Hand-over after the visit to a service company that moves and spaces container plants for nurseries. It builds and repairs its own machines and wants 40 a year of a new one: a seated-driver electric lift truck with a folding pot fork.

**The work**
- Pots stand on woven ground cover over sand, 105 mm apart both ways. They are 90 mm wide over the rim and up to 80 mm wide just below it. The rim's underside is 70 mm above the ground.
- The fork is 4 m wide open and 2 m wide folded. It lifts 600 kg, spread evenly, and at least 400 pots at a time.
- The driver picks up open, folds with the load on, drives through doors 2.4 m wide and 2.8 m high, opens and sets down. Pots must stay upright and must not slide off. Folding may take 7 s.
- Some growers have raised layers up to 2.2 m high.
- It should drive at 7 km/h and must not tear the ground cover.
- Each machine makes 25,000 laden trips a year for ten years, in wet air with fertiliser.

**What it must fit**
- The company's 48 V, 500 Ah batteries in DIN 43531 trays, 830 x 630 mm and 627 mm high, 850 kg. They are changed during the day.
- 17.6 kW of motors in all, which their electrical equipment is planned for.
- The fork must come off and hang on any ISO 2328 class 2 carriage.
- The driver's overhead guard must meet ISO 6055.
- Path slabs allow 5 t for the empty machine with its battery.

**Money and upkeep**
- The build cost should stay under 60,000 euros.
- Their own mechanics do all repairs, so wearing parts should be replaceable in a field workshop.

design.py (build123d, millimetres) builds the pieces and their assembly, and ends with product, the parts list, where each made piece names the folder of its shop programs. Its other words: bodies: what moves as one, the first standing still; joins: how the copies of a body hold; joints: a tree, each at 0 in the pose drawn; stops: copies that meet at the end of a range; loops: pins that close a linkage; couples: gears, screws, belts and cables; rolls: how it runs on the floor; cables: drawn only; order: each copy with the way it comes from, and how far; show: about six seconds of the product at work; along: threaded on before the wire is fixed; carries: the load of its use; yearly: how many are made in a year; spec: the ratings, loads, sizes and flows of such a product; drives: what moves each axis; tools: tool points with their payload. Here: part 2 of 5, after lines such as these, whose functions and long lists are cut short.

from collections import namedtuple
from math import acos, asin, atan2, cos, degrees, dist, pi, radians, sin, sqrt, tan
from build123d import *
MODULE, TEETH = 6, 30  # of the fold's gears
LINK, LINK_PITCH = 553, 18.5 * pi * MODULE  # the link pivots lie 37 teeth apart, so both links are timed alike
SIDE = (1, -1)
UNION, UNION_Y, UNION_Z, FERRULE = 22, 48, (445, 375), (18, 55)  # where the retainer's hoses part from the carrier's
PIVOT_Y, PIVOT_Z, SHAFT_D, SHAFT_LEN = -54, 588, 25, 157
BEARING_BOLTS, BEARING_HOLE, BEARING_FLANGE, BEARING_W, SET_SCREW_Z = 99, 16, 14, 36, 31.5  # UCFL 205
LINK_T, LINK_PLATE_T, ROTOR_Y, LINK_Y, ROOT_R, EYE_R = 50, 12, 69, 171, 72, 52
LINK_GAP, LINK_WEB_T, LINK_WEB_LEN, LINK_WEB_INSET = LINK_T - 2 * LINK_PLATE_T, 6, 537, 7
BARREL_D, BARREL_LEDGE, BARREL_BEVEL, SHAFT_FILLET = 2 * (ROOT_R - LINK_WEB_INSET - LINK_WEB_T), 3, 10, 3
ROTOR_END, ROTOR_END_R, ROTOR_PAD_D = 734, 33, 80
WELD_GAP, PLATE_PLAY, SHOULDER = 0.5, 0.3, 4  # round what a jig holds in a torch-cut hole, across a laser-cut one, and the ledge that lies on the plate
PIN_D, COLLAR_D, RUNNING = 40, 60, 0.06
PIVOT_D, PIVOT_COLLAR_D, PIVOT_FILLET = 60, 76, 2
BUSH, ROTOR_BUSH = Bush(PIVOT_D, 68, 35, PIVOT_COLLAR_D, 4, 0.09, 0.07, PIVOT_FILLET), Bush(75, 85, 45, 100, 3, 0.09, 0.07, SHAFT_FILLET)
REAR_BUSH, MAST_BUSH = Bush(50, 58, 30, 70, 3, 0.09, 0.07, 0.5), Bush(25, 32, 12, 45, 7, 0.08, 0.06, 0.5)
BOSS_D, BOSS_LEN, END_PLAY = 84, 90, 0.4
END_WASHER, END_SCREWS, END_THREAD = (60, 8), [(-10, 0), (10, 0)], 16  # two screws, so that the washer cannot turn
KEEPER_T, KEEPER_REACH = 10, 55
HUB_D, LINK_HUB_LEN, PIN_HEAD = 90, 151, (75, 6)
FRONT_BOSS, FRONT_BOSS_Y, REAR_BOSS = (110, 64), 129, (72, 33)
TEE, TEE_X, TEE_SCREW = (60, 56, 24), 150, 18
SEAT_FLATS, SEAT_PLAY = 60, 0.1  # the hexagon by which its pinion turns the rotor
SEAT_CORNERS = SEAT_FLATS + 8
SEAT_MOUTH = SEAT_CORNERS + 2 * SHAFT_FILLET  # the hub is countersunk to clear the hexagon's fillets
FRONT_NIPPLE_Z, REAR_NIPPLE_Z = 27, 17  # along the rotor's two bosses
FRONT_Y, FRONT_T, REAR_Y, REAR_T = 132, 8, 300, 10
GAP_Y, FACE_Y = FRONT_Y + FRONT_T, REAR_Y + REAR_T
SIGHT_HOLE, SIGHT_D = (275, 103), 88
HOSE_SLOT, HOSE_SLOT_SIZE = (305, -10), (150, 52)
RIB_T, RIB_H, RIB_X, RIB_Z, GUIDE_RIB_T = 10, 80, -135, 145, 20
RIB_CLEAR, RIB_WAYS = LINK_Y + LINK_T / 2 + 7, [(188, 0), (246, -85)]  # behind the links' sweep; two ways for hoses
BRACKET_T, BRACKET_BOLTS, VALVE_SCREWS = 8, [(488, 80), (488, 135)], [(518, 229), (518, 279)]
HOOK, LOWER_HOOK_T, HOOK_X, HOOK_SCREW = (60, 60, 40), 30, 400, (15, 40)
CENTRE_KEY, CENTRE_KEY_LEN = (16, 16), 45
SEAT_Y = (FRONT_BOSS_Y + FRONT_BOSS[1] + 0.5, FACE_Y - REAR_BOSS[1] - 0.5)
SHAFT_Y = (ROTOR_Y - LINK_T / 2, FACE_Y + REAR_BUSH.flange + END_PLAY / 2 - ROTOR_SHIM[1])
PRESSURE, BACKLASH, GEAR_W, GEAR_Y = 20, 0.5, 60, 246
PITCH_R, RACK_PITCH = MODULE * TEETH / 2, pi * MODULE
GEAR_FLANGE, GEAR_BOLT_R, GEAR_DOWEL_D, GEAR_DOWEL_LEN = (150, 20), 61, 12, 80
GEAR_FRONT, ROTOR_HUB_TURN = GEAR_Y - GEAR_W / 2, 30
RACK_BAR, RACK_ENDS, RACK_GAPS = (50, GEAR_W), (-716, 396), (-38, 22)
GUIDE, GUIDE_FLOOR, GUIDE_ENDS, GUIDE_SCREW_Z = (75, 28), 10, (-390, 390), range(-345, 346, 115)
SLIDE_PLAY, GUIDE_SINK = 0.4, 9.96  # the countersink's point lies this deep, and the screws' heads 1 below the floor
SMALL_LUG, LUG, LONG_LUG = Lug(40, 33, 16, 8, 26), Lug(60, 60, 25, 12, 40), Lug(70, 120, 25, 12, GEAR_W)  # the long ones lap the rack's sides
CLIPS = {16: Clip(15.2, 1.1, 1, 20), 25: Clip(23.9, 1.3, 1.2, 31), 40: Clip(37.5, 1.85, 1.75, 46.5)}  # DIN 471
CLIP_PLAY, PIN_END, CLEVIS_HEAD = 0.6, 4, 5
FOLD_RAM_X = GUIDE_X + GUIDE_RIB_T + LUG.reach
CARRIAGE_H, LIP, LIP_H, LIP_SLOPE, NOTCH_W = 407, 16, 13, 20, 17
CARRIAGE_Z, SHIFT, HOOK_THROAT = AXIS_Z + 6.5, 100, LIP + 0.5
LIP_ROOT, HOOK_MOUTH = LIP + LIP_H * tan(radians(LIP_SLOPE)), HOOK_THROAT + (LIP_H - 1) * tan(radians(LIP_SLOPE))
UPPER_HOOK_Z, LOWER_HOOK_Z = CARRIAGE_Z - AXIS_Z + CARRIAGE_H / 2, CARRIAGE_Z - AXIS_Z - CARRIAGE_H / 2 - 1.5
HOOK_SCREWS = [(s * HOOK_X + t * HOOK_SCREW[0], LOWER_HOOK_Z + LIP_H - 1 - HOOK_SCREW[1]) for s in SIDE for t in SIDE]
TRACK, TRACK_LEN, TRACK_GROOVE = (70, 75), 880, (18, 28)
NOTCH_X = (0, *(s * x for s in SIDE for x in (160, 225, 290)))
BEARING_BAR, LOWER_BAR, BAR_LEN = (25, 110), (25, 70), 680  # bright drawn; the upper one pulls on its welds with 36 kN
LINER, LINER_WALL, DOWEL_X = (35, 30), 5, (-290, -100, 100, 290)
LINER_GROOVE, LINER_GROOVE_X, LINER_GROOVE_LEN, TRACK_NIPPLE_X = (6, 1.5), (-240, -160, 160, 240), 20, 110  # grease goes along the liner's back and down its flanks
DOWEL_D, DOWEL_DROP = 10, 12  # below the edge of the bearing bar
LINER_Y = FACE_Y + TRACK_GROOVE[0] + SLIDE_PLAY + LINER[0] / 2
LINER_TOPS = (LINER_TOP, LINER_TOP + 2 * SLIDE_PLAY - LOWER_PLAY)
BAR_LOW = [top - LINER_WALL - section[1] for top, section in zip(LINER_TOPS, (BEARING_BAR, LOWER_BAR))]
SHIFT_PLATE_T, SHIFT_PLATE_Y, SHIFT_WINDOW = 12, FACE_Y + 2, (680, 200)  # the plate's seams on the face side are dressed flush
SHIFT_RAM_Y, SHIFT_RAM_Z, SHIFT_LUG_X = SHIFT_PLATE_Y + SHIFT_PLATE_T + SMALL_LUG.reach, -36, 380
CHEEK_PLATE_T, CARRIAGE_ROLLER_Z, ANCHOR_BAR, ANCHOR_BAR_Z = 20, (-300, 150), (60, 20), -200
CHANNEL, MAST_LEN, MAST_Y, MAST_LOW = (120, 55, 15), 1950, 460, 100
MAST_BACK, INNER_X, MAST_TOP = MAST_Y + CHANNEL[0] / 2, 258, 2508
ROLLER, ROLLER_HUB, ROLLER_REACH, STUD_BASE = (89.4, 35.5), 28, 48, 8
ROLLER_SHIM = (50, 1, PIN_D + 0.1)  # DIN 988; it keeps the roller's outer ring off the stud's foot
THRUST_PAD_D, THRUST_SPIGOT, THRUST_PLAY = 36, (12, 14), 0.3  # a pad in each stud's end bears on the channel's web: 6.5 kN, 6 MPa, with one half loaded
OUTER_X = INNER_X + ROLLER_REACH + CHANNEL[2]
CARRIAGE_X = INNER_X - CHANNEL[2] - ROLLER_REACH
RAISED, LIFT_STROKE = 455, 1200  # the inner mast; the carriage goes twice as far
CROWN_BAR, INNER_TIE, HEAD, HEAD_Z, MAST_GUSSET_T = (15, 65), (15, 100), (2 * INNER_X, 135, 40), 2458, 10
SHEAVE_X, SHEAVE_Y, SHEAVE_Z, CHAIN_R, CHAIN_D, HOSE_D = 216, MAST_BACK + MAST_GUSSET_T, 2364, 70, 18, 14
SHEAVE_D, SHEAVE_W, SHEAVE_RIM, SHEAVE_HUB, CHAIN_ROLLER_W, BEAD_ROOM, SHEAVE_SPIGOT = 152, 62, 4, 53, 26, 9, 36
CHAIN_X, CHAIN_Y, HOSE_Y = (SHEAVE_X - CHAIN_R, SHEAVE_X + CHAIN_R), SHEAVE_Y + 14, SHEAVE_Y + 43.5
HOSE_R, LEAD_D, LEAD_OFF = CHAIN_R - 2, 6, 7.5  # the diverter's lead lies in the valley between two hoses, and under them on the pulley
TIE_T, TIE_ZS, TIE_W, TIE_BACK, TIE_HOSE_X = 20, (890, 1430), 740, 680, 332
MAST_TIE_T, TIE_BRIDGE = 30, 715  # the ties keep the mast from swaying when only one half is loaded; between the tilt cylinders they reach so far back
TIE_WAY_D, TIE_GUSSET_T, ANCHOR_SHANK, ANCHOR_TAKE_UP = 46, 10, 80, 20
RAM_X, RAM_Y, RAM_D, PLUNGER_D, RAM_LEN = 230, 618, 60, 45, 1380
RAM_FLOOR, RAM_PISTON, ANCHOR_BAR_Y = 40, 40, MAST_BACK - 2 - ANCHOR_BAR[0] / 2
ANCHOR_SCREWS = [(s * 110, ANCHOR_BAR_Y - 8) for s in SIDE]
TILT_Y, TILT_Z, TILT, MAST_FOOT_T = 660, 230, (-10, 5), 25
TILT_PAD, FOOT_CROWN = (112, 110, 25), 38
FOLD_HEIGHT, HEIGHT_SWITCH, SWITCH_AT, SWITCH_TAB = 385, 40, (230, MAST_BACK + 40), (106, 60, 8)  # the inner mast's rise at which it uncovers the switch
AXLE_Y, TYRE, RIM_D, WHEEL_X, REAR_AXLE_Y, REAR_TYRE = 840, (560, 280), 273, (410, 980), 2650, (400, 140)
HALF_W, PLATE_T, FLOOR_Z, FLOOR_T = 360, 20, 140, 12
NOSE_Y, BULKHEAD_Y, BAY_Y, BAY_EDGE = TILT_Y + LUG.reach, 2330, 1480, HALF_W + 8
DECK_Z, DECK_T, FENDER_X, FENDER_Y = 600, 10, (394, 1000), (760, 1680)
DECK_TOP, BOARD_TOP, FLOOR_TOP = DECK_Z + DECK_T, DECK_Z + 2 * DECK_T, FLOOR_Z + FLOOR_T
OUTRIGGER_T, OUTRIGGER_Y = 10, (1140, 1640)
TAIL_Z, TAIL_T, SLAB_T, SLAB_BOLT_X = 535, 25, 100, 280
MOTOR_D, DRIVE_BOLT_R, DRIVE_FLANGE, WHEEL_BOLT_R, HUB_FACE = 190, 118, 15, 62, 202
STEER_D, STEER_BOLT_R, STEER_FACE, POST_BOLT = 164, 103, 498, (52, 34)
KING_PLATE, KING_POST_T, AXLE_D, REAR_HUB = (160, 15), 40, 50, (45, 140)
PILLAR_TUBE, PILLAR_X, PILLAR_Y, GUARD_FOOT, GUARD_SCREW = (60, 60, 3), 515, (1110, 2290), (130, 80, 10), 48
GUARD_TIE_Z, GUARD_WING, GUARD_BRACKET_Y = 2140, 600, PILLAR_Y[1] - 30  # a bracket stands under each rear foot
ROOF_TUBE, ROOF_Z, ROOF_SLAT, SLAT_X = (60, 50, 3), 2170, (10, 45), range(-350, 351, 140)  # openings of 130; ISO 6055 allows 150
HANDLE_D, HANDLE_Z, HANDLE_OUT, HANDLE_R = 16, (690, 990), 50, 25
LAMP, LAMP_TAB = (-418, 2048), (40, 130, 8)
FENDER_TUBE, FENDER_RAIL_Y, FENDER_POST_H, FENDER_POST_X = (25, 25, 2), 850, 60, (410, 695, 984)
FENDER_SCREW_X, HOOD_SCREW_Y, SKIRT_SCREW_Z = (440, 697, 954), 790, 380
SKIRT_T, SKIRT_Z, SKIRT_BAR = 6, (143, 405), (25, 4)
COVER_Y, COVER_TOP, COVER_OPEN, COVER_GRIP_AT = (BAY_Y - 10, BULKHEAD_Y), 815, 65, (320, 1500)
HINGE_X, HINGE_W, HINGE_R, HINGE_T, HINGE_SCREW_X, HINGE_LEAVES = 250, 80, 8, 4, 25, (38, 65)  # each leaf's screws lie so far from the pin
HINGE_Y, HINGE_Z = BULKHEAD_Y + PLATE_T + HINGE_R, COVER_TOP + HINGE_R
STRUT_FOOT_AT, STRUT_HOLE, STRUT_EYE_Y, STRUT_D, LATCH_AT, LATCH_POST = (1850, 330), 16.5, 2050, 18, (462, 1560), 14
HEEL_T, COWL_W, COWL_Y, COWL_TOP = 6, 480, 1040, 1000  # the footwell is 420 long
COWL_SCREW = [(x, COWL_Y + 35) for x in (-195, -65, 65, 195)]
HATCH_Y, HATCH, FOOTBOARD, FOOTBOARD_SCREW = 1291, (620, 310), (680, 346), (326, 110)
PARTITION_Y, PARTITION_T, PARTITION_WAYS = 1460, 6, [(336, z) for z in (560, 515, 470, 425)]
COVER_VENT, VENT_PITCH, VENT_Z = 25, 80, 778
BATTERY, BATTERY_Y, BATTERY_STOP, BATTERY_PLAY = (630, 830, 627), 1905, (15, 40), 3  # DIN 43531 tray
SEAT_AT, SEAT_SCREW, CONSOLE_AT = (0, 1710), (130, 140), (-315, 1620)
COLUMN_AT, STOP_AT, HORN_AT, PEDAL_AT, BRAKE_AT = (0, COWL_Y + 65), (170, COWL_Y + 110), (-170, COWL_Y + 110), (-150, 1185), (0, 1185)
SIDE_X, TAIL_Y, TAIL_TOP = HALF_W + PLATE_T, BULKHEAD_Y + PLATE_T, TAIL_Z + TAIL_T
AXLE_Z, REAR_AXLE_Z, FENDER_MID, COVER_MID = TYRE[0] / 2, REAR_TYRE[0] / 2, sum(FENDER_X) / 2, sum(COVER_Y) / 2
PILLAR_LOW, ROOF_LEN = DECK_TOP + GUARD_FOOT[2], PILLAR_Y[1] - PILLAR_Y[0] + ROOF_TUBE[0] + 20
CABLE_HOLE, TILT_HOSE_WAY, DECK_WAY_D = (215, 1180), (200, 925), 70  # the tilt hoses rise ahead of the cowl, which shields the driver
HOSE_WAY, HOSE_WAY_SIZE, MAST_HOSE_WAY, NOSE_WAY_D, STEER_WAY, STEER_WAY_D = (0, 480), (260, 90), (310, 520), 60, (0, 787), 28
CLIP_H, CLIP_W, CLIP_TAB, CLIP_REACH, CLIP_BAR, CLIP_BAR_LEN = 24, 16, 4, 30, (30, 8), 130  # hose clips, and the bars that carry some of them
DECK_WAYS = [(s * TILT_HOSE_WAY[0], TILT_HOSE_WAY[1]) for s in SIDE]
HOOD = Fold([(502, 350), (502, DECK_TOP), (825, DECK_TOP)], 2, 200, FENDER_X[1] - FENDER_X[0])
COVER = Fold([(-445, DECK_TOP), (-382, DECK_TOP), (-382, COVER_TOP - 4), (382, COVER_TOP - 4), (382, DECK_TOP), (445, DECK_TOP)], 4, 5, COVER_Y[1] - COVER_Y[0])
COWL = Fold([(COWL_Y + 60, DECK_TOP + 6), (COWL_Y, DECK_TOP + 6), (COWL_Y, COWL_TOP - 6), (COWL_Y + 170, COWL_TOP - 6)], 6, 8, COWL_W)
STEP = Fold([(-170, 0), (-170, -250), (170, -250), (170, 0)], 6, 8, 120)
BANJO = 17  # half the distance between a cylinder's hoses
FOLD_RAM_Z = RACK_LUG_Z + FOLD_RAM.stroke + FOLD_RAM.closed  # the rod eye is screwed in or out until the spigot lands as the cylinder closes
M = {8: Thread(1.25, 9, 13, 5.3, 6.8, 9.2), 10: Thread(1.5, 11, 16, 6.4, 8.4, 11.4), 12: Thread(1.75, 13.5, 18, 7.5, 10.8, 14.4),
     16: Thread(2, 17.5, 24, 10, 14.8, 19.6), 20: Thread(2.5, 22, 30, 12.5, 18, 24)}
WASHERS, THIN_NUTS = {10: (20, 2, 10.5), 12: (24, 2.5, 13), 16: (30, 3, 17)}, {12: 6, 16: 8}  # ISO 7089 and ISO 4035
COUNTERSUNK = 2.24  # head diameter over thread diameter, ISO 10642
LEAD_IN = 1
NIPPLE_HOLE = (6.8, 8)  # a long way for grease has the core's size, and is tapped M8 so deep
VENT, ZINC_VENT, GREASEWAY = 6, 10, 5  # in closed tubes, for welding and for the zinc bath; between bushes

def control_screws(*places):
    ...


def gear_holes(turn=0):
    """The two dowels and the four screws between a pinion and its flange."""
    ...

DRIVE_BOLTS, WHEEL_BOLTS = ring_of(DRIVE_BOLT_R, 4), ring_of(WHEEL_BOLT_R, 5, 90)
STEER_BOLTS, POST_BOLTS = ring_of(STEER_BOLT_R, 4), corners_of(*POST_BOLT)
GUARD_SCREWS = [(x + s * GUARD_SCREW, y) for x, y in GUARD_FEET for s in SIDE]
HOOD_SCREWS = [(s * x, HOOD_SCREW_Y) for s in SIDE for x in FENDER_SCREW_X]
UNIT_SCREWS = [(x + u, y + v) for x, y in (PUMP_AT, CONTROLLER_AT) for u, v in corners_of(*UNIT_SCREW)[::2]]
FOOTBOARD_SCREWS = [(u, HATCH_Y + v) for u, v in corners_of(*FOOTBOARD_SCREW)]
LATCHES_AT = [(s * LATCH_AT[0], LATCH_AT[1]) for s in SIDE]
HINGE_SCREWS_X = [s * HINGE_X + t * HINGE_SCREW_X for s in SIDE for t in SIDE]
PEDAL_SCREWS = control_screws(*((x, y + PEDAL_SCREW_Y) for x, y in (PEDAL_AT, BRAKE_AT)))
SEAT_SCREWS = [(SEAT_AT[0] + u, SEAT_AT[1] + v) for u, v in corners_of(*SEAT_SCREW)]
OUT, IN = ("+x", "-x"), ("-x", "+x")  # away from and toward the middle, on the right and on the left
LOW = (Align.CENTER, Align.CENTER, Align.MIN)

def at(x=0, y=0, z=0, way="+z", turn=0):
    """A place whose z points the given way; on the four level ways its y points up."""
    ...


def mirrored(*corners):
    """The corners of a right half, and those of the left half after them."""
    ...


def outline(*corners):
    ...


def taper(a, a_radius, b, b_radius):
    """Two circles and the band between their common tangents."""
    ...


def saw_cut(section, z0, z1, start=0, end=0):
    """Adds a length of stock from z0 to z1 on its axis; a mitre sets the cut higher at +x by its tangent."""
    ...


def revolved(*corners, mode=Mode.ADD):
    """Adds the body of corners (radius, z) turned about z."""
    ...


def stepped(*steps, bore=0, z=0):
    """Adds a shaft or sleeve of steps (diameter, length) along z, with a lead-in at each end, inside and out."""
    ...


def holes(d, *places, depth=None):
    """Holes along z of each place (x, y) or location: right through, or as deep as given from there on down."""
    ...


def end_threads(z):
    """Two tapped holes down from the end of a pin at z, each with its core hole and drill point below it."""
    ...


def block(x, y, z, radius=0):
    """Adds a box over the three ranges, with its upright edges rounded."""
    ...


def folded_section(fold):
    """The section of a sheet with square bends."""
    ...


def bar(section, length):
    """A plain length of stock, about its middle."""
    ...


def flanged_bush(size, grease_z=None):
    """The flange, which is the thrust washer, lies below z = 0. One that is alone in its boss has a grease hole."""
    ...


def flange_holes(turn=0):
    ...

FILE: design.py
def make_rotor_shaft():
    """Its bending reverses with each fold, so the journal and the hexagon leave their shoulders in fillets."""
    shoulder, low, high, length = (y - SHAFT_Y[0] for y in (FRONT_BOSS_Y - ROTOR_BUSH.flange - END_PLAY / 2, *SEAT_Y, SHAFT_Y[1]))
    barrel, journal, seat, flat, tail = (d / 2 for d in (BARREL_D, ROTOR_BUSH.bore - RUNNING, SEAT_CORNERS, SEAT_FLATS - SEAT_PLAY, REAR_BUSH.bore - RUNNING))
    collar = barrel + BARREL_LEDGE
    with BuildPart() as p:
        revolved((0, 0), (barrel - BARREL_BEVEL, 0), (barrel, BARREL_BEVEL), (barrel, LINK_T), (collar, LINK_T), (collar, shoulder), (journal, shoulder, SHAFT_FILLET), (journal, low),
                 (seat, low, SHAFT_FILLET), (seat, high), (tail, high), (tail, length - LEAD_IN), (tail - LEAD_IN, length), (0, length))
        cut = extrude(Plane.XZ * outline((flat, low, SHAFT_FILLET), (collar, low), (collar, length), (flat, length)), amount=collar, both=True, mode=Mode.PRIVATE)
        with PolarLocations(0, 6, ROTOR_HUB_TURN - 30):
            add(cut, mode=Mode.SUBTRACT)
        end_threads(length)
    return p.part


def make_rotor_hub():
    length = SEAT_Y[1] - SEAT_Y[0]
    with BuildPart() as p:
        stepped((GEAR_FLANGE[0], GEAR_FRONT - SEAT_Y[0]), (HUB_D - RUNNING, SEAT_Y[1] - GEAR_FRONT), bore=SEAT_FLATS - 1)
        Cone(SEAT_MOUTH / 2, 0, SEAT_MOUTH / 2, align=LOW, mode=Mode.SUBTRACT)
        flange_holes(-ROTOR_HUB_TURN)
        with BuildSketch():
            RegularPolygon(SEAT_FLATS / 2, 6, major_radius=False)
        extrude(amount=length, mode=Mode.SUBTRACT)
    return p.part


def make_rotor_pad():
    """Polyamide bumper between the plates, on each end of the rotor."""
    with BuildPart() as p:
        stepped((ROTOR_PAD_D, LINK_GAP), bore=M[10].clear)
    return p.part


def tooth_flank():
    """Polar points (radius, angle from the tooth's middle): the root that the hob's rounded corner leaves, then the involute."""
    slope, round_off = radians(PRESSURE), 0.2 * MODULE
    base, half, depth = PITCH_R * cos(slope), (RACK_PITCH / 2 - BACKLASH) / 2, 1.25 * MODULE - round_off
    corner, root = half + depth * tan(slope) + round_off / cos(slope), []
    for u in (depth * tan((pi / 2 - slope) * k / 6) for k in range(7)):
        stretch = 1 + round_off / sqrt(u * u + depth * depth)
        x, y = u * stretch, PITCH_R - depth * stretch
        root.append((sqrt(x * x + y * y), (corner + u) / PITCH_R - atan2(x, y)))
    involute = lambda r: half / PITCH_R + tan(slope) - slope - tan(acos(base / r)) + acos(base / r)
    low, tip = root[-1][0], PITCH_R + MODULE
    return root, [root[-1], *((r, involute(r)) for r in (low + (tip - low) * k / 6 for k in range(1, 7)))]


def make_pinion():
    root, flank = tooth_flank()
    point = lambda r, a: (r * cos(a), r * sin(a))
    step = 2 * pi / TEETH
    with BuildPart() as p:
        with BuildSketch():
            with BuildLine():
                for middle in (k * step for k in range(TEETH)):
                    for s in SIDE:
                        Spline(*(point(r, middle + s * a) for r, a in root))
                        Spline(*(point(r, middle + s * a) for r, a in flank))
                    (tip, land), (low, foot) = flank[-1], root[0]
                    ThreePointArc(point(tip, middle - land), point(tip, middle), point(tip, middle + land))
                    ThreePointArc(point(low, middle + foot), point(low, middle + step / 2), point(low, middle + step - foot))
            make_face()
            Circle(HUB_D / 2, mode=Mode.SUBTRACT)
        extrude(amount=GEAR_W)
        for d, places in zip((GEAR_DOWEL_D, M[12].clear), gear_holes()):
            holes(d, *places)
    return p.part


def make_rack():
    """The pitch line is the z axis, and the teeth point to -x."""
    half = lambda x: RACK_PITCH / 4 - x * tan(radians(PRESSURE))
    with BuildPart() as p:
        block((-MODULE, RACK_BAR[0] - MODULE), (-GEAR_W / 2, GEAR_W / 2), RACK_ENDS)
        with BuildSketch(Plane.XZ):
            with Locations(*((0, k * RACK_PITCH) for k in range(*RACK_GAPS))):
                Polygon(*((x, s * half(x)) for x, s in ((-MODULE, 1), (-MODULE, -1), (1.25 * MODULE, -1), (1.25 * MODULE, 1))), align=None)
        extrude(amount=GEAR_W, both=True, mode=Mode.SUBTRACT)
    return p.part


def make_rack_guide():
    """A polyamide channel along x, open to +z."""
    with BuildPart() as p:
        block(GUIDE_ENDS, (-GUIDE[0] / 2, GUIDE[0] / 2), (0, GUIDE[1]))
        with Locations((sum(GUIDE_ENDS) / 2, 0, GUIDE_FLOOR)):
            Box(GUIDE_ENDS[1] - GUIDE_ENDS[0], GEAR_W + 2 * SLIDE_PLAY, GUIDE[1], align=LOW, mode=Mode.SUBTRACT)
        holes(M[8].clear, *((x, 0) for x in GUIDE_SCREW_Z))
        with Locations(*((x, 0, GUIDE_FLOOR - GUIDE_SINK) for x in GUIDE_SCREW_Z)):
            Cone(0, GUIDE_SINK, GUIDE_SINK, align=LOW, mode=Mode.SUBTRACT)
    return p.part


# ======== Base

def base_holes():
    holes(SIGHT_D, *((s * SIGHT_HOLE[0], SIGHT_HOLE[1]) for s in SIDE))
    holes(PIVOT_D + PLATE_PLAY, *((0, s * LINK_PITCH) for s in SIDE))  # the welding jig's pins hold these in line, and at their pitch


def make_front_plate():
    with BuildPart() as p:
        with BuildSketch():
            add(outline((-430, -305, 15), (-90, -305, 40), (-50, -440, 55), (430, -190, 30), (430, 20, 20), (520, 20, 15), (520, 190, 15),
                        (90, 190, 40), (50, 440, 55), (-430, 190, 30)))
            with Locations((0, -LINK_PITCH)):  # sight slot onto the lower pinion's teeth
                SlotArc(Edge.make_circle(77, start_angle=45, end_angle=115), 9, mode=Mode.SUBTRACT)
            with Locations(HOSE_SLOT):
                SlotOverall(*HOSE_SLOT_SIZE, mode=Mode.SUBTRACT)
        extrude(amount=FRONT_T)
        base_holes()
        holes(FRONT_BOSS[0] + WELD_GAP, (0, 0))
        holes(M[12].clear, *BRACKET_BOLTS)
    return p.part


def make_rear_plate():
    with BuildPart() as p:
        with BuildSketch():
            add(outline((-442, -272, 15), (-70, -272, 30), (-70, -410, 55), (182, -410, 15), (182, -272, 20), (442, -272, 15), (442, 265, 15),
                        (182, 265, 20), (182, 410, 15), (-70, 410, 55), (-70, 265, 30), (-442, 265, 15)))
            with Locations((-275, -80), (315, -80)):  # lightening
                SlotOverall(110, 90, mode=Mode.SUBTRACT)
        extrude(amount=REAR_T)
        base_holes()
        holes(REAR_BOSS[0] + WELD_GAP, (0, 0))
        holes(8, *((0, s * (LINK_PITCH - KEEPER_REACH)) for s in SIDE))
        holes(44, (FOLD_RAM_X, FOLD_RAM_Z))  # way in for the cylinder's pin
        holes(10, *HOOK_SCREWS)
    return p.part


def make_guide_rib():
    """Backs the rack's guide; it is cut back where the levelling links sweep by."""
    with BuildPart() as p:
        extrude(outline((REAR_Y, GUIDE_ENDS[0]), (REAR_Y, GUIDE_ENDS[1]), (RIB_CLEAR, GUIDE_ENDS[1], 8), (RIB_CLEAR, 225, 8), (GAP_Y, 185), (GAP_Y, -220),
                        (RIB_CLEAR, -220, 8), (RIB_CLEAR, GUIDE_ENDS[0], 8)), amount=GUIDE_RIB_T)
        holes(8, *((GEAR_Y, z) for z in GUIDE_SCREW_Z))
    return p.part


def make_hook_rib():
    """Stands behind an upper hook and reaches down to the lower track, so that the hook's pull doesn't bend the rear plate"""
    top = UPPER_HOOK_Z - LIP_H + HOOK[1]
    with BuildPart() as p:
        extrude(outline((REAR_Y, -195), (REAR_Y, top), (REAR_Y - 25, top, 10), (RIB_CLEAR, 195, 20), (GAP_Y, 180), (GAP_Y, -185)), amount=RIB_T)
        holes(DECK_WAY_D, *RIB_WAYS)
    return p.part


def make_base_rib():
    return bar((RIB_T, RIB_H), REAR_Y - GAP_Y)


def make_front_boss():
    with BuildPart() as p:
        stepped((FRONT_BOSS[0] + 2 * SHOULDER, FRONT_Y - FRONT_BOSS_Y), (FRONT_BOSS[0], FRONT_BOSS_Y + FRONT_BOSS[1] - FRONT_Y), bore=ROTOR_BUSH.d)
        holes(8, at(FRONT_BOSS[0] / 2, 0, FRONT_NIPPLE_Z, "+x"), depth=FRONT_BOSS[0] / 2)
    return p.part


def make_rear_boss():
    with BuildPart() as p:
        stepped((REAR_BOSS[0], REAR_T), (REAR_BOSS[0] + 2 * SHOULDER, REAR_BOSS[1] - REAR_T), bore=REAR_BUSH.d)
        holes(8, at(REAR_BOSS[0] / 2 + SHOULDER, 0, REAR_NIPPLE_Z, "+x"), depth=REAR_BOSS[0] / 2)
    return p.part


def hook(t, screws):
    """Grips the 16 mm, 20 degree lip of an ISO 2328 class 2 carriage: y = 0 is the hook's tip, z = 0 lies on the rear plate."""
    (w, h, _), deep = HOOK, LIP_H - 1
    with BuildPart() as p:
        block((-w / 2, w / 2), (0, h), (0, t))
        extrude(Plane.YZ * outline((0, 0), (deep, 0), (deep, HOOK_THROAT), (0, HOOK_MOUTH)), amount=w, both=True, mode=Mode.SUBTRACT)
        if screws:
            holes(M[10].clear, *((s * HOOK_SCREW[0], HOOK_SCREW[1]) for s in SIDE))
    return p.part


def make_upper_hook():
    return hook(HOOK[2], screws=False)


def make_lower_hook():
    return hook(LOWER_HOOK_T, screws=True)


def make_centre_key():
    return bar(CENTRE_KEY, CENTRE_KEY_LEN)


def make_valve_bracket():
    with BuildPart() as p:
        extrude(outline((462, 20, 10), (580, 20, 30), (672, 100, 36), (560, 200, 15), (560, 302, 22), (462, 302, 22)), amount=BRACKET_T)
        holes(M[12].clear, *BRACKET_BOLTS)
        holes(M[10].clear, *VALVE_SCREWS)
        holes(16, (621, 103))  # for a tie round the hose loop
    return p.part


def make_clip_bar():
    return bar(CLIP_BAR, CLIP_BAR_LEN)


# ======== Side shifter and carriage

def track_nipples():
    return [Pos(s * TRACK_NIPPLE_X, LINER_Y - FACE_Y, -LIP_H) for s in SIDE]


def make_shift_track():
    """Along x, lip up: the class 2 lip with its notches above, the groove that rides on the liner below; y = 0 is its face."""
    depth, height = TRACK
    with BuildPart() as p:
        block((-TRACK_LEN / 2, TRACK_LEN / 2), (0, depth), (-height, 0))
        extrude(Plane.YZ * outline((LIP, 0), (LIP_ROOT, -LIP_H), (depth, -LIP_H), (depth, 0)), amount=TRACK_LEN, both=True, mode=Mode.SUBTRACT)
        with Locations(*((x, LIP_ROOT / 2, -LIP_H) for x in NOTCH_X)):
            Box(NOTCH_W, LIP_ROOT, LIP_H, align=LOW, mode=Mode.SUBTRACT)
        holes(NIPPLE_HOLE[0], *track_nipples())
        holes(8, *track_nipples(), depth=NIPPLE_HOLE[1])
        with Locations((0, LINER_Y - FACE_Y, -height)):
            Box(TRACK_LEN, LINER[0] + 2 * SLIDE_PLAY, TRACK_GROOVE[1], align=LOW, mode=Mode.SUBTRACT)
    return p.part


def make_shift_plate():
    with BuildPart() as p:
        with BuildSketch():
            Rectangle(TRACK_LEN - 20, CARRIAGE_H - 2 * TRACK[1])
            SlotOverall(*SHIFT_WINDOW, mode=Mode.SUBTRACT)
        extrude(amount=SHIFT_PLATE_T)
    return p.part


def bearing_bar(section):
    with BuildPart() as p:
        saw_cut(section, -BAR_LEN / 2, BAR_LEN / 2)
        holes(DOWEL_D, *(at(0, section[1] / 2 - DOWEL_DROP, x, "+x") for x in DOWEL_X))
    return p.part


def make_bearing_bar():
    return bearing_bar(BEARING_BAR)


def make_lower_bar():
    return bearing_bar(LOWER_BAR)


def make_slide_liner():
    """A polyamide channel along x, open to +z."""
    with BuildPart() as p:
        Box(BAR_LEN, *LINER, align=LOW)
        with Locations((0, 0, LINER_WALL)):
            Box(BAR_LEN, BEARING_BAR[0], LINER[1], align=LOW, mode=Mode.SUBTRACT)
        holes(DOWEL_D, *(at(x, 0, LINER_WALL + DOWEL_DROP, "+y") for x in DOWEL_X))
        w, deep = LINER_GROOVE
        with BuildSketch():  # grease grooves on its back
            SlotCenterToCenter(LINER_GROOVE_X[-1] - LINER_GROOVE_X[0], w)
            with Locations(*((x, 0) for x in LINER_GROOVE_X)):
                Rectangle(w, LINER[0])
        extrude(amount=deep, mode=Mode.SUBTRACT)
        with Locations(*((x, s * (LINER[0] / 2 + w / 2 - deep)) for x in LINER_GROOVE_X for s in SIDE)):  # and down both flanks
            Cylinder(w / 2, LINER_GROOVE_LEN, align=LOW, mode=Mode.SUBTRACT)
    return p.part


def make_carriage_cheek():
    """x is the truck's y; y is up from the middle of the carriage. The upper tab is 83 high: 75 MPa in fillets of 8."""
    bar_back, clear, back = LINER_Y + BEARING_BAR[0] / 2, SHIFT_RAM_Y + SMALL_LUG.reach, MAST_Y + 45
    upper, lower = (top - LINER[1] - 1.6 for top in LINER_TOPS)
    with BuildPart() as p:
        extrude(outline((clear, -370, 20), (back, -370, 20), (back, 200, 30), (clear, 200, 10), (clear, upper, 5), (bar_back, upper), (bar_back, BAR_LOW[0]), (clear, BAR_LOW[0], 10),
                        (clear, -BAR_LOW[1], 5), (bar_back, -BAR_LOW[1]), (bar_back, -lower), (clear, -lower, 5)), amount=CHEEK_PLATE_T)
        holes(18, (clear, SHIFT_RAM_Z))  # clears the cylinder's pipe
    return p.part


def make_anchor_bar():
    half = CARRIAGE_X - CHEEK_PLATE_T
    with BuildPart() as p:
        saw_cut(ANCHOR_BAR, -half, half)
        holes(M[16].clear, *(at(y - ANCHOR_BAR_Y, 0, x, "+y") for x, y in ANCHOR_SCREWS))
    return p.part


def make_anchor_plate():
    """Lies under the anchor bar and reaches back to the chains and hoses."""
    half, front, back = CARRIAGE_X - CHEEK_PLATE_T - 1, ANCHOR_BAR_Y - ANCHOR_BAR[0] / 2, HOSE_Y + 52
    with BuildPart() as p:
        extrude(outline(*mirrored((half, front, 10), (half, back, 8), (CHAIN_X[0], back, 8), (105, CHAIN_Y + 20, 20), (60, MAST_BACK, 20))), amount=TIE_T)
        holes(16, *ANCHOR_SCREWS)
        holes(M[16].clear, *((s * CHAIN_X[0], CHAIN_Y) for s in SIDE))
    return p.part


def stud_end():
    return STUD_BASE + ROLLER_SHIM[1] + ROLLER_HUB + CLIP_PLAY + CLIPS[PIN_D].groove_w + PIN_END


def make_roller_stud():
    """The roller's inner ring stands still under its load, so it slides on, and a circlip keeps it."""
    with BuildPart() as p:
        stepped((COLLAR_D, STUD_BASE), (PIN_D - RUNNING, ROLLER_SHIM[1] + ROLLER_HUB + CLIP_PLAY), CLIPS[PIN_D][:2], (PIN_D - RUNNING, PIN_END), bore=THRUST_SPIGOT[0])
    return p.part


def make_thrust_pad():
    """Polyamide; z = 0 lies on the stud's end, and the channel's web shuts it in."""
    d, length = THRUST_SPIGOT
    with BuildPart() as p:
        stepped((d + 0.08, length), (THRUST_PAD_D, ROLLER_REACH - THRUST_PLAY - stud_end()), z=-length)
    return p.part


def make_switch_tab():
    """Stands behind an outer channel and carries the height switch; its origin is under the switch."""
    w, depth, t = SWITCH_TAB
    near, far = OUTER_X - CHANNEL[1] - SWITCH_AT[0] + 5, MAST_BACK - SWITCH_AT[1]
    with BuildPart() as p:
        extrude(outline((-24, -18, 5), (near, -18, 10), (near, far), (w - 24, far), (w - 24, far + depth, 20), (-24, far + depth, 5)), amount=t)
        holes(M[8].clear, *END_SCREWS)
    return p.part


# ======== Mast

def make_mast_channel():
    """Its back lies on y = 0."""
    w, h, wall = CHANNEL
    with BuildPart() as p:
        extrude(outline(*mirrored((w / 2, 0), (w / 2, h), (w / 2 - wall, h), (w / 2 - wall, wall))), amount=MAST_LEN)
    return p.part


def make_mast_crown():
    return bar(CROWN_BAR, 2 * (INNER_X - CHANNEL[1]))


def make_inner_tie():
    return bar(INNER_TIE, 2 * INNER_X - 20)


def make_mast_head():
    w, depth, t = HEAD
    with BuildPart() as p:
        extrude(outline(*mirrored((w / 2, MAST_BACK), (w / 2, MAST_BACK + depth, 25))), amount=t)
        holes(M[16].clear, *((s * RAM_X, RAM_Y) for s in SIDE))
    return p.part


def make_mast_gusset():
    """Carries a sheave's stud; x is measured from the middle of the mast, y from the head."""
    with BuildPart() as p:
        extrude(outline((INNER_X - 6, 0), (170, 0), (170, -110, 20), (SHEAVE_X - 12, -180, 10), (INNER_X - 6, -180, 10)), amount=MAST_GUSSET_T)
        holes(SHEAVE_SPIGOT + WELD_GAP, (SHEAVE_X, SHEAVE_Z - HEAD_Z))
    return p.part


def make_sheave_stud():
    length = MAST_GUSSET_T + SHEAVE_HUB + END_PLAY
    with BuildPart() as p:
        stepped((SHEAVE_SPIGOT, MAST_GUSSET_T), (PIN_D - RUNNING, length - MAST_GUSSET_T))
        end_threads(length)
    return p.part


def make_mast_tie():
    """Wraps round the back of the outer channels and lets the inner mast, the chains and their anchor plate pass."""
    chain_way = CHAIN_X[0] + 36
    with BuildPart() as p:
        extrude(outline(*mirrored((chain_way, HOSE_Y + 59, 20), (chain_way, MAST_BACK + 22, 10), (INNER_X + 5, MAST_BACK + 22, 12), (INNER_X + 5, MAST_BACK), (OUTER_X, MAST_BACK),
                                  (OUTER_X, MAST_Y - 20), (TIE_W / 2, MAST_Y - 20, 10), (TIE_W / 2, TIE_BACK, 10), (RAM_X + 40, TIE_BACK, 20), (RAM_X, TIE_BRIDGE, 20))), amount=MAST_TIE_T)
        holes(RAM_D + 4, *((s * RAM_X, RAM_Y) for s in SIDE))
        holes(M[16].clear, *((s * CHAIN_X[1], CHAIN_Y) for s in SIDE))
        holes(TIE_WAY_D, *((s * TIE_HOSE_X, HOSE_Y) for s in SIDE))
    return p.part


def make_tie_gusset():
    """Under the lugs of a tilt cylinder; x is the truck's y, y is measured from the tie."""
    with BuildPart() as p:
        extrude(outline((MAST_BACK + 10, 0), (TIE_BACK - 10, 0), (TIE_BACK - 10, -12), (MAST_BACK + 12, -150), (MAST_BACK, -150), (MAST_BACK, -10)), amount=TIE_GUSSET_T)
    return p.part


def make_mast_sill():
    with BuildPart() as p:
        extrude(outline(*mirrored((INNER_X + 5, MAST_BACK + 22, 5), (INNER_X + 5, MAST_BACK), (OUTER_X, MAST_BACK), (OUTER_X, MAST_Y - 20), (OUTER_X + 29, MAST_Y - 20, 10),
                                  (OUTER_X + 29, TIE_BACK, 10))), amount=TIE_T)
        holes(M[16].clear, *((s * RAM_X, RAM_Y) for s in SIDE))
    return p.part

def make_mast_foot():
    """Also the gusset of the sill, on which the lift cylinders stand."""
    sill, top = MAST_LOW + TIE_T, TILT_Z + FOOT_CROWN
    with BuildPart() as p:
        extrude(outline((MAST_BACK, sill + 12), (MAST_BACK + 12, sill), (TILT_Y, sill), (TILT_Y + 42, TILT_Z - 42, 36), (TILT_Y + 42, top, 36), (MAST_BACK, top)), amount=MAST_FOOT_T)
        holes(MAST_BUSH.d, (TILT_Y, TILT_Z))
        holes(8, at(TILT_Y, top, MAST_FOOT_T / 2, "+y"), depth=FOOT_CROWN)
    return p.part


def make_mast_bush():
    return flanged_bush(MAST_BUSH)


def make_hose_pulley():
    """Polyamide; it runs on the chain roller's stud and carries two hoses side by side, which shut the lead into its own groove."""
    r, rim, tread, near, far = PIN_D / 2 + 0.2, SHEAVE_D / 2, HOSE_R - HOSE_D / 2, CHAIN_ROLLER_W + 0.1, SHEAVE_W - SHEAVE_RIM
    floor, (low, high) = HOSE_R - LEAD_OFF - LEAD_D / 2, (HOSE_Y - SHEAVE_Y + s * (LEAD_D + 1) / 2 for s in (-1, 1))
    with BuildPart() as p:
        revolved((r, near), (rim, near), (rim, near + 3), (tread, near + 3), (tread, low), (floor, low), (floor, high), (tread, high), (tread, far), (rim, far), (rim, SHEAVE_W),
                 (32, SHEAVE_W), (32, SHEAVE_HUB), (r, SHEAVE_HUB))
    return p.part


# ======== Chassis

def make_side_plate():
    """x is the truck's y, y its z."""
    low = FLOOR_Z - 10
    with BuildPart() as p:
        extrude(outline((NOSE_Y, low, 10), (TAIL_Y + 20, low, 30), (REAR_AXLE_Y - 150, 400, 60), (REAR_AXLE_Y + 220, 460, 30), (REAR_AXLE_Y + 220, TAIL_Z),
                        (TAIL_Y, TAIL_Z), (TAIL_Y, DECK_Z), (NOSE_Y, DECK_Z)), amount=PLATE_T)
        holes(MOTOR_D + 3, (AXLE_Y, AXLE_Z))
        holes(16, *((AXLE_Y + u, AXLE_Z + v) for u, v in DRIVE_BOLTS))
        holes(STRUT_HOLE, STRUT_FOOT_AT)
    return p.part


def make_floor():
    with BuildPart() as p:
        block((-HALF_W, HALF_W), (NOSE_Y + PLATE_T, BULKHEAD_Y), (0, FLOOR_T))
        holes(M[10].clear, *UNIT_SCREWS)
    return p.part


def make_nose_plate():
    with BuildPart() as p:
        with BuildSketch():
            add(outline(*mirrored((HALF_W, FLOOR_Z), (HALF_W, DECK_Z))))
            with Locations(HOSE_WAY):
                SlotOverall(*HOSE_WAY_SIZE, mode=Mode.SUBTRACT)
        extrude(amount=PLATE_T)
        holes(NOSE_WAY_D, *((s * MAST_HOSE_WAY[0], MAST_HOSE_WAY[1]) for s in SIDE))
    return p.part


def make_bulkhead():
    with BuildPart() as p:
        extrude(outline(*mirrored((HALF_W, FLOOR_Z), (HALF_W, COVER_TOP - 1, 15))), amount=PLATE_T)
        holes(STEER_WAY_D, STEER_WAY)
        holes(8, *((x, HINGE_Z - HINGE_LEAVES[0]) for x in HINGE_SCREWS_X))
    return p.part


def make_partition():
    """Keeps the cells' gas from the contactor and the motors."""
    with BuildPart() as p:
        extrude(outline(*mirrored((HALF_W, FLOOR_TOP), (HALF_W, DECK_Z))), amount=PARTITION_T)
        holes(STEER_WAY_D, *PARTITION_WAYS)
    return p.part


def make_deck():
    """The driver's floor and both fenders, round the front of the battery's bay."""
    wing, (front, back) = FENDER_X[1], FENDER_Y
    with BuildPart() as p:
        extrude(outline(*mirrored((SIDE_X + 10, NOSE_Y), (SIDE_X + 10, front, 10), (wing, front, 10), (wing, back, 30), (BAY_EDGE, back), (BAY_EDGE, BAY_Y, 10))), amount=DECK_T)
        with BuildSketch(), Locations((0, HATCH_Y)):
            RectangleRounded(*HATCH, 15)
        extrude(amount=DECK_T, mode=Mode.SUBTRACT)
        holes(10, *GUARD_SCREWS[:4], *HOOD_SCREWS, *COWL_SCREW, *LATCHES_AT)
        holes(8, *FOOTBOARD_SCREWS)
        holes(DECK_WAY_D, *DECK_WAYS)
    return p.part


def make_deck_strip():
    """Carries the deck on beside the battery, to a rear pillar; the left one is turned over."""
    with BuildPart() as p:
        extrude(outline((BAY_EDGE, FENDER_Y[1]), (GUARD_WING, FENDER_Y[1]), (GUARD_WING, BULKHEAD_Y, 15), (BAY_EDGE, BULKHEAD_Y)), amount=DECK_T)
        holes(10, *GUARD_SCREWS[4:6])
    return p.part


def make_footboard():
    """Lid of the hatch through which pump unit and controller are reached, and lifted out."""
    with BuildPart() as p:
        with BuildSketch(), Locations((0, HATCH_Y)):
            RectangleRounded(*FOOTBOARD, 15)
        extrude(amount=DECK_T)
        holes(M[8].clear, *FOOTBOARD_SCREWS)
        holes(10, *PEDAL_SCREWS)
        holes(DECK_WAY_D, CABLE_HOLE)
    return p.part


def make_tilt_pad():
    """Carries a tilt cylinder's lugs over to the side plate."""
    with BuildPart() as p:
        with BuildSketch():
            RectangleRounded(*TILT_PAD[:2], 8)
        extrude(amount=TILT_PAD[2])
    return p.part


def make_battery_stop():
    """Welded on the side away from the battery."""
    return bar(BATTERY_STOP, BATTERY[0] - 30)


def outrigger_to(edge):
    reach = edge - SIDE_X
    with BuildPart() as p:
        extrude(outline((0, 0), (0, -200), (30, -200, 10), (reach, -30, 10), (reach, 0)), amount=OUTRIGGER_T)
    return p.part


def make_outrigger():
    return outrigger_to(FENDER_X[1] - 30)


def make_guard_bracket():
    return outrigger_to(GUARD_WING - 15)


def make_step():
    """Hangs under the fender, on the side of the grab handle."""
    with BuildPart() as p:
        extrude(folded_section(STEP), amount=STEP.width / 2, both=True)
    return p.part


def make_heel_plate():
    with BuildPart() as p:
        extrude(outline(*mirrored((376, 0), (376, COVER_TOP - DECK_TOP - 6, 8))), amount=HEEL_T)
    return p.part


def make_tail_plate():
    with BuildPart() as p:
        extrude(outline(*mirrored((400, TAIL_Y), (400, REAR_AXLE_Y + 290, 60))), amount=TAIL_T)
        holes(STEER_D + 3, (0, REAR_AXLE_Y))
        holes(12, *((u, REAR_AXLE_Y + v) for u, v in STEER_BOLTS))
        holes(20, *((s * SLAB_BOLT_X, REAR_AXLE_Y) for s in SIDE))
    return p.part


def make_counterweight():
    with BuildPart() as p:
        extrude(outline(*mirrored((540, TAIL_Y + 12, 30), (540, REAR_AXLE_Y + 410, 220))), amount=SLAB_T)
        holes(290, (0, REAR_AXLE_Y))
        holes(M[20].clear, *((s * SLAB_BOLT_X, REAR_AXLE_Y) for s in SIDE))
    return p.part


def make_fender_rail():
    return bar(FENDER_TUBE, HOOD.width)


def make_fender_post():
    return bar(FENDER_TUBE[:2], FENDER_POST_H)


def make_hood():
    """x is the truck's y, y its z."""
    with BuildPart() as p:
        extrude(folded_section(HOOD), amount=HOOD.width / 2, both=True)
        holes(M[10].clear, *(at(HOOD_SCREW_Y, DECK_TOP, x - FENDER_MID, "+y") for x in FENDER_SCREW_X))
        holes(M[8].clear, *(at(HOOD.line[0][0], SKIRT_SCREW_Z, x - FENDER_MID, "+x") for x in FENDER_SCREW_X))
    return p.part


def make_skirt():
    with BuildPart() as p:
        block((-HOOD.width / 2, HOOD.width / 2), SKIRT_Z, (0, SKIRT_T), 5)
        holes(M[8].clear, *((x - FENDER_MID, SKIRT_SCREW_Z) for x in FENDER_SCREW_X))
    return p.part


def make_skirt_bar():
    with BuildPart() as p:
        with BuildSketch():
            RectangleRounded(HOOD.width - 10, SKIRT_BAR[0], 4)
        extrude(amount=SKIRT_BAR[1])
        holes(M[8].clear, *((x - FENDER_MID, 0) for x in FENDER_SCREW_X))
    return p.part


def make_battery_cover():
    """y is the truck's z; z points forward."""
    with BuildPart() as p:
        extrude(folded_section(COVER), amount=COVER.width / 2, both=True)
        holes(M[8].clear, *(at(x, COVER_TOP, COVER_MID - HINGE_Y + HINGE_LEAVES[1], "+y") for x in HINGE_SCREWS_X))
        for s, way in zip(SIDE, OUT):  # let the cells' gas out, close under the top
            holes(COVER_VENT, *(at(s * (SIDE_X + 10), VENT_Z, VENT_PITCH * (k + s / 4), way) for k in range(-4, 5)), depth=20)
        holes(M[8].clear, *(at(x, COVER_TOP, COVER_MID - y, "+y") for x, y in SEAT_SCREWS + control_screws(CONSOLE_AT)))
        holes(20, *(at(x, COVER_TOP, COVER_MID - y, "+y") for x, y in (CONSOLE_AT, SEAT_AT)))
    return p.part


def make_cowl():
    """x is the truck's y, y its z."""
    with BuildPart() as p:
        extrude(folded_section(COWL), amount=COWL.width / 2, both=True)
        holes(M[10].clear, *(at(y, DECK_TOP + 10, x, "+y") for x, y in COWL_SCREW), depth=20)
        holes(M[8].clear, *(at(y, COWL_TOP, x, "+y") for x, y in control_screws(COLUMN_AT, STOP_AT, HORN_AT)), depth=20)
        holes(28, *(at(y, COWL_TOP, x, "+y") for x, y in (COLUMN_AT, STOP_AT, HORN_AT)), depth=20)
    return p.part


def make_king_plate():
    with BuildPart() as p:
        Cylinder(KING_PLATE[0] / 2, KING_PLATE[1], align=LOW)
        holes(M[12].clear, *POST_BOLTS)
    return p.part


def make_king_post():
    top = STEER_FACE - KING_PLATE[1] - REAR_AXLE_Z
    with BuildPart() as p:
        extrude(outline(*mirrored((45, -50, 40), (62, top))), amount=KING_POST_T)
        holes(AXLE_D, (0, 0))
    return p.part


def make_rear_axle():
    inner, width = REAR_HUB
    half = inner + width + END_PLAY
    with BuildPart() as p:
        stepped((PIN_D - RUNNING, half - inner), (AXLE_D, 2 * inner), (PIN_D - RUNNING, half - inner), z=-half)
        end_threads(half)
        split(bisect_by=Plane.XY)
        mirror(about=Plane.XY)
    return p.part


# ======== Overhead guard

def make_pillar():
    with BuildPart() as p:
        saw_cut(PILLAR_TUBE, 0, ROOF_Z - PILLAR_LOW)
        holes(VENT, at(0, PILLAR_TUBE[1] / 2, 30, "+y"), depth=2 * PILLAR_TUBE[2])
    return p.part


def make_guard_foot():
    with BuildPart() as p:
        with BuildSketch():
            RectangleRounded(*GUARD_FOOT[:2], 10)
        extrude(amount=GUARD_FOOT[2])
        holes(M[10].clear, *((s * GUARD_SCREW, 0) for s in SIDE))
    return p.part


def make_roof_rail():
    return bar(ROOF_TUBE, ROOF_LEN)


def make_roof_beam():
    return bar(ROOF_TUBE, 2 * PILLAR_X - ROOF_TUBE[0])


def make_roof_slat():
    return bar(ROOF_SLAT, PILLAR_Y[1] - PILLAR_Y[0] - ROOF_TUBE[0])


def make_guard_tie():
    return bar(FENDER_TUBE, 2 * PILLAR_X - PILLAR_TUBE[0])


def make_grab_handle():
    height = HANDLE_Z[1] - HANDLE_Z[0]
    with BuildPart() as p:
        with BuildLine():
            FilletPolyline((0, 0), (HANDLE_OUT + HANDLE_D, 0), (HANDLE_OUT + HANDLE_D, height), (0, height), radius=HANDLE_R)
        with BuildSketch(Plane.YZ):
            Circle(HANDLE_D / 2)
        sweep()
    return p.part


def make_lamp_tab():
    w, h, t = LAMP_TAB
    with BuildPart() as p:
        extrude(outline((-w / 2, -w / 2, 8), (w / 2, -w / 2, 8), (w / 2, h - 8), (-w / 2, h - 8)), amount=t)
        holes(M[8].clear, (0, 0))
    return p.part


# ======== Bought parts

def hex_bolt(d, length):
    with BuildPart() as p:
        with BuildSketch():
            RegularPolygon(M[d].flats / 2, 6, major_radius=False)
        extrude(amount=M[d].head)
        Cylinder(d / 2, length, align=(Align.CENTER, Align.CENTER, Align.MAX))
    return p.part


def nut(d, locking=True, height=None):
    with BuildPart() as p:
        with BuildSketch():
            RegularPolygon(M[d].flats / 2, 6, major_radius=False)
        extrude(amount=height or M[d].nut)
        if locking:
            Cylinder(0.45 * M[d].flats, M[d].lock_nut, align=LOW)
        holes(d, (0, 0))
    return p.part


def thin_nut(d):
    return nut(d, False, THIN_NUTS[d])


def hex_socket(flats, z, depth):
    with BuildSketch(Plane.XY.offset(z), mode=Mode.PRIVATE) as socket:
        RegularPolygon(flats / 2, 6, major_radius=False)
    extrude(socket.sketch, amount=-depth, mode=Mode.SUBTRACT)


def countersunk_screw(d, length):
    head = COUNTERSUNK * d / 2
    with BuildPart() as p:
        revolved((0, 0), (head, 0), (d / 2, d / 2 - head), (d / 2, -length), (0, -length))
        hex_socket(round(0.65 * d), 0, 0.4 * d)
    return p.part


def plain_round(d, length, bore=0, z=0):
    with BuildPart() as p:
        revolved((bore / 2, z), (d / 2, z), (d / 2, z + length), (bore / 2, z + length))
    return p.part


def circlip(d):
    clip = CLIPS[d]
    with BuildPart() as p:
        with BuildSketch():
            Circle(clip.d / 2)
            with Locations((clip.d / 2 - 1.5, 2.6), (clip.d / 2 - 1.5, -2.6)):  # ears for the pliers
                Circle(2.1)
            Circle(clip.groove_d / 2, mode=Mode.SUBTRACT)
            Rectangle(clip.d, 1.5, align=(Align.MIN, Align.CENTER), mode=Mode.SUBTRACT)
        extrude(amount=clip.t)
    return p.part


def tube_plug(section):
    """Pushed in flush; it lies below z = 0."""
    w, h, wall = section
    with BuildPart() as p:
        with BuildSketch():
            RectangleRounded(w - 2 * wall, h - 2 * wall, wall)
        extrude(amount=-14)
        with Locations((0, 0, -14)):
            Box(w - 2 * wall - 6, h - 2 * wall - 6, 11, align=LOW, mode=Mode.SUBTRACT)
    return p.part


def grommet(d, t):
    """Lines a hole in a plate that lies below z = 0."""
    r = d / 2
    with BuildPart() as p:
        revolved((r - 4, 3), (r + 5, 3), (r + 5, 0), (r, 0), (r, -t), (r + 1, -t), (r, -t - 3), (r - 4, -t - 3))
    return p.part


def edge_trim(size, t):
    """Lines a slot in a plate that lies below z = 0."""
    with BuildPart() as p:
        for z, height, lip in ((0, 2, 4), (-t, t, 0), (-t - 2, 2, 1)):
            with BuildSketch(Plane.XY.offset(z)):
                SlotOverall(size[0] + 2 * lip, size[1] + 2 * lip)
                SlotOverall(size[0] - 6, size[1] - 6, mode=Mode.SUBTRACT)
            extrude(amount=height)
    return p.part


def make_hose_clip():
    """It lies on z = 0; two hoses and a lead run along x, and its tab points to +y."""
    across = 2 * HOSE_D + 2
    with BuildPart() as p:
        with BuildSketch(Plane.YZ):
            with Locations((0, CLIP_H / 2)):
                SlotOverall(across + CLIP_H - HOSE_D, CLIP_H)
                SlotOverall(across, HOSE_D, mode=Mode.SUBTRACT)
                SlotCenterToCenter(2 * LEAD_OFF, LEAD_D + 0.2, rotation=90, mode=Mode.SUBTRACT)
            Rectangle(CLIP_REACH + 9, CLIP_TAB, align=Align.MIN)
        extrude(amount=CLIP_W / 2, both=True)
        holes(M[8].clear, (0, CLIP_REACH))
    return p.part


def make_mast_roller():
    with BuildPart() as p:
        revolved((PIN_D / 2, 0), (ROLLER[0] / 2, 0, 2), (ROLLER[0] / 2, ROLLER[1], 4), (27, ROLLER[1]), (27, ROLLER_HUB), (PIN_D / 2, ROLLER_HUB))
    return p.part


def make_chain_roller():
    r, rim, tread, far = PIN_D / 2, SHEAVE_D / 2, CHAIN_R - CHAIN_D / 2, SHEAVE_RIM + CHAIN_D + 1.5
    with BuildPart() as p:
        revolved((r + BEAD_ROOM, 0), (rim, 0), (rim, SHEAVE_RIM), (tread, SHEAVE_RIM), (tread, far), (rim, far), (rim, CHAIN_ROLLER_W), (r, CHAIN_ROLLER_W), (r, BEAD_ROOM))
    return p.part


def make_grease_nipple():
    with BuildPart() as p:
        with BuildSketch():
            RegularPolygon(4.5, 6, major_radius=False)
        extrude(amount=3)
        revolved((0, -5.5), (4, -5.5), (4, 0), (2, 3), (2, 5), (3.2, 7), (2, 9.5), (0, 9.5))
    return p.part


def insert_section(play):
    return [(17 + play, 2), (17 + play, 9 - play), (23 + play, 9 - play), (23 + play, 21 + play), (17 + play, 21 + play), (17 + play, 27)]


def make_bearing_housing():
    with BuildPart() as p:
        with BuildSketch():
            for s in SIDE:
                add(taper((0, 0), 34, (0, s * BEARING_BOLTS / 2), 15.5))
        extrude(amount=BEARING_FLANGE)
        Cylinder(32, 27, align=LOW)
        revolved((0, 0), (17.05, 0), *insert_section(0.05)[1:], (0, 27), mode=Mode.SUBTRACT)
        holes(BEARING_HOLE, *((0, s * BEARING_BOLTS / 2) for s in SIDE))
    return p.part


def make_bearing_insert():
    bore = SHAFT_D / 2 + 0.01
    with BuildPart() as p:
        revolved((bore, 2), *insert_section(0)[:-1], (17, 27.5), (19, 27.5), (19, BEARING_W), (bore, BEARING_W))
        holes(6, at(0, 19, SET_SCREW_Z, "+y"), depth=10)
    return p.part


def ram_stations(ram):
    """Along a barrel, from its eye: floor and roof of the chamber, and its mouth."""
    mouth = ram.closed - ram.neck
    roof = mouth - 0.6 * ram.bore - 10
    return roof - ram.stroke - ram.bore / 2, roof, mouth


def ram_port(ram):
    """Midway between the two banjo fittings on the valve block."""
    return Pos(0, ram.bore / 2 + 39, ram_stations(ram)[0] + 32)


def ram_eye(ram, width):
    with Locations(at(way="+x")):
        Cylinder(0.95 * ram.pin, width)
    holes(ram.pin, at(way="+x"))


def ram_barrel(ram):
    """Along z from its eye, which lies along x; the load-holding valve stands on +y."""
    (floor, roof, mouth), r = ram_stations(ram), ram.bore / 2
    neck = min(ram.rod, ram.base_w - 2) / 2
    with BuildPart() as p:
        revolved((0, 0), (neck, 0), (neck, floor - 15), (r + 2, floor - 15), (r + 5, floor - 12), (r + 5, mouth - 3), (r + 2, mouth), (0, mouth))
        ram_eye(ram, ram.base_w)
        block((-16, 16), (r, r + 32), (floor - 5, floor + 70), 3)
        with Locations(*(ram_port(ram) * at(0, 0, s * BANJO, "-y") for s in SIDE)):
            Cylinder(9, 16)
        with Locations((0, r + 7, floor + 60)):  # pipe to the rod side
            Cylinder(4, roof - floor - 50, align=LOW)
        revolved((0, floor), (r, floor), (r, roof), (ram.rod / 2 + 0.04, roof), (ram.rod / 2 + 0.04, mouth), (0, mouth), mode=Mode.SUBTRACT)
    return p.part


def ram_rod(ram):
    """Down from its eye to its piston."""
    end, r, neck = ram_stations(ram)[0] - ram.closed, ram.bore / 2 - 0.04, min(ram.rod, ram.eye_w - 2) / 2 - 1
    with BuildPart() as p:
        revolved((0, 0), (neck, 0), (neck, -ram.pin - 10), (ram.rod / 2, -ram.pin - 12), (ram.rod / 2, end + ram.bore / 2), (r, end + ram.bore / 2), (r, end), (0, end))
        ram_eye(ram, ram.eye_w)
    return p.part


def make_lift_barrel():
    r, roof = PLUNGER_D / 2 + 0.04, RAM_FLOOR + RAM_PISTON + LIFT_STROKE
    with BuildPart() as p:
        revolved((0, 0), (RAM_D / 2, 0), (RAM_D / 2, RAM_LEN), (r, RAM_LEN), (r, roof), (25, roof), (25, RAM_FLOOR), (0, RAM_FLOOR))
        holes(16, at(way="-z"), depth=30)
    return p.part


def make_lift_plunger():
    """Down from its top face."""
    end = MAST_LOW + TIE_T + RAM_FLOOR + RAISED - HEAD_Z
    with BuildPart() as p:
        revolved((0, 0), (PLUNGER_D / 2, 0), (PLUNGER_D / 2, end + RAM_PISTON), (24.96, end + RAM_PISTON), (24.96, end), (0, end))
        holes(16, (0, 0), depth=30)
    return p.part


def make_chain_anchor():
    with BuildPart() as p:
        block((-14, 14), (-12, 12), (0, 45), 4)
        Cylinder(8, ANCHOR_SHANK, align=(Align.CENTER, Align.CENTER, Align.MAX))
    return p.part


def make_diverter():
    """About its two screws' mean; z = 0 lies on the bracket, and the coil points to +x."""
    with BuildPart() as p:
        block((-48, 38), (-42, 42), (-70, 0), 4)
        with Locations(at(38, 0, -35, "+x")):
            Cylinder(20, 62, align=LOW)
            Cylinder(13, 80, align=LOW)
        holes(10, *((0, s * (VALVE_SCREWS[1][1] - VALVE_SCREWS[0][1]) / 2) for s in SIDE), depth=18)
    return p.part


def make_tee_block():
    """Shares both retainer lines between the halves."""
    with BuildPart() as p:
        block((-TEE[0] / 2, TEE[0] / 2), (-TEE[1] / 2, TEE[1] / 2), (0, TEE[2]), 3)
        holes(M[8].clear, *((s * TEE_SCREW, 0) for s in SIDE))
    return p.part


def make_hose_union():
    """An elbow that stands on z = 0; the ferrule of the retainer's hose points up, and the carrier's hose comes along x."""
    with BuildPart() as p:
        block((-UNION / 2, UNION / 2), (-UNION / 2, UNION / 2), (0, UNION + 10), 2)
        with BuildSketch(Plane.XY.offset(UNION + 10)):
            RegularPolygon(9.5, 6, major_radius=False)
        extrude(amount=14)
        with Locations((0, 0, UNION)):
            Cylinder(FERRULE[0] / 2, FERRULE[1], align=LOW)
            with Locations(at(way="+x")):
                Cylinder(FERRULE[0] / 2, UNION, align=LOW)
    return p.part


def make_height_switch():
    with BuildPart() as p:
        block((-HEIGHT_SWITCH / 2, HEIGHT_SWITCH / 2), (-HEIGHT_SWITCH / 2, HEIGHT_SWITCH / 2), (0, HEIGHT_SWITCH), 3)
        holes(8, *(at(x, y, 0, "-z") for x, y in END_SCREWS), depth=14)
    return p.part


def output_shaft(face, play):
    """The stub by which a drive's output stands in its case, down from the case's face."""
    return [(40 + play, face), (40 + play, face - 40 + play), (50 + play, face - 40 + play), (50 + play, face - 60 - play), (0, face - 60 - play)]


def make_drive_case():
    """z points outward from the side plate."""
    face = HUB_FACE - 22
    with BuildPart() as p:
        revolved((0, -220), (70, -220), (70, -180), (MOTOR_D / 2, -180, 8), (MOTOR_D / 2, 0), (138, 0), (138, DRIVE_FLANGE), (90, DRIVE_FLANGE), (90, face, 8), *output_shaft(face, 0.04))
        holes(M[16].clear, *DRIVE_BOLTS)
    return p.part


def make_drive_hub():
    face = HUB_FACE - 22
    with BuildPart() as p:
        revolved((0, HUB_FACE + 10), (40, HUB_FACE + 10), (40, HUB_FACE), (85, HUB_FACE), (85, face + 2), *output_shaft(face + 2, 0)[:1], *output_shaft(face, 0)[1:])
        holes(16, *WHEEL_BOLTS)
    return p.part


def make_rim():
    r, (near, far) = RIM_D / 2, (x - SIDE_X for x in WHEEL_X)
    with BuildPart() as p:
        revolved((r, near), (r, far), (r - 5, far), (r - 5, HUB_FACE + 10), (40.1, HUB_FACE + 10), (40.1, HUB_FACE), (r - 5, HUB_FACE), (r - 5, near))
        holes(M[16].clear, *WHEEL_BOLTS)
    return p.part


def tyre(size, bore, grooves):
    r, w = size[0] / 2, size[1]
    with BuildPart() as p:
        tread = [c for z in (w * (k + 1) / (grooves + 1) for k in range(grooves)) for c in ((r, z - 5), (r - 8, z - 3), (r - 8, z + 3), (r, z + 5))]
        revolved((bore / 2, 0), (r, 0, w / 8), *tread, (r, w, w / 8), (bore / 2, w))
    return p.part
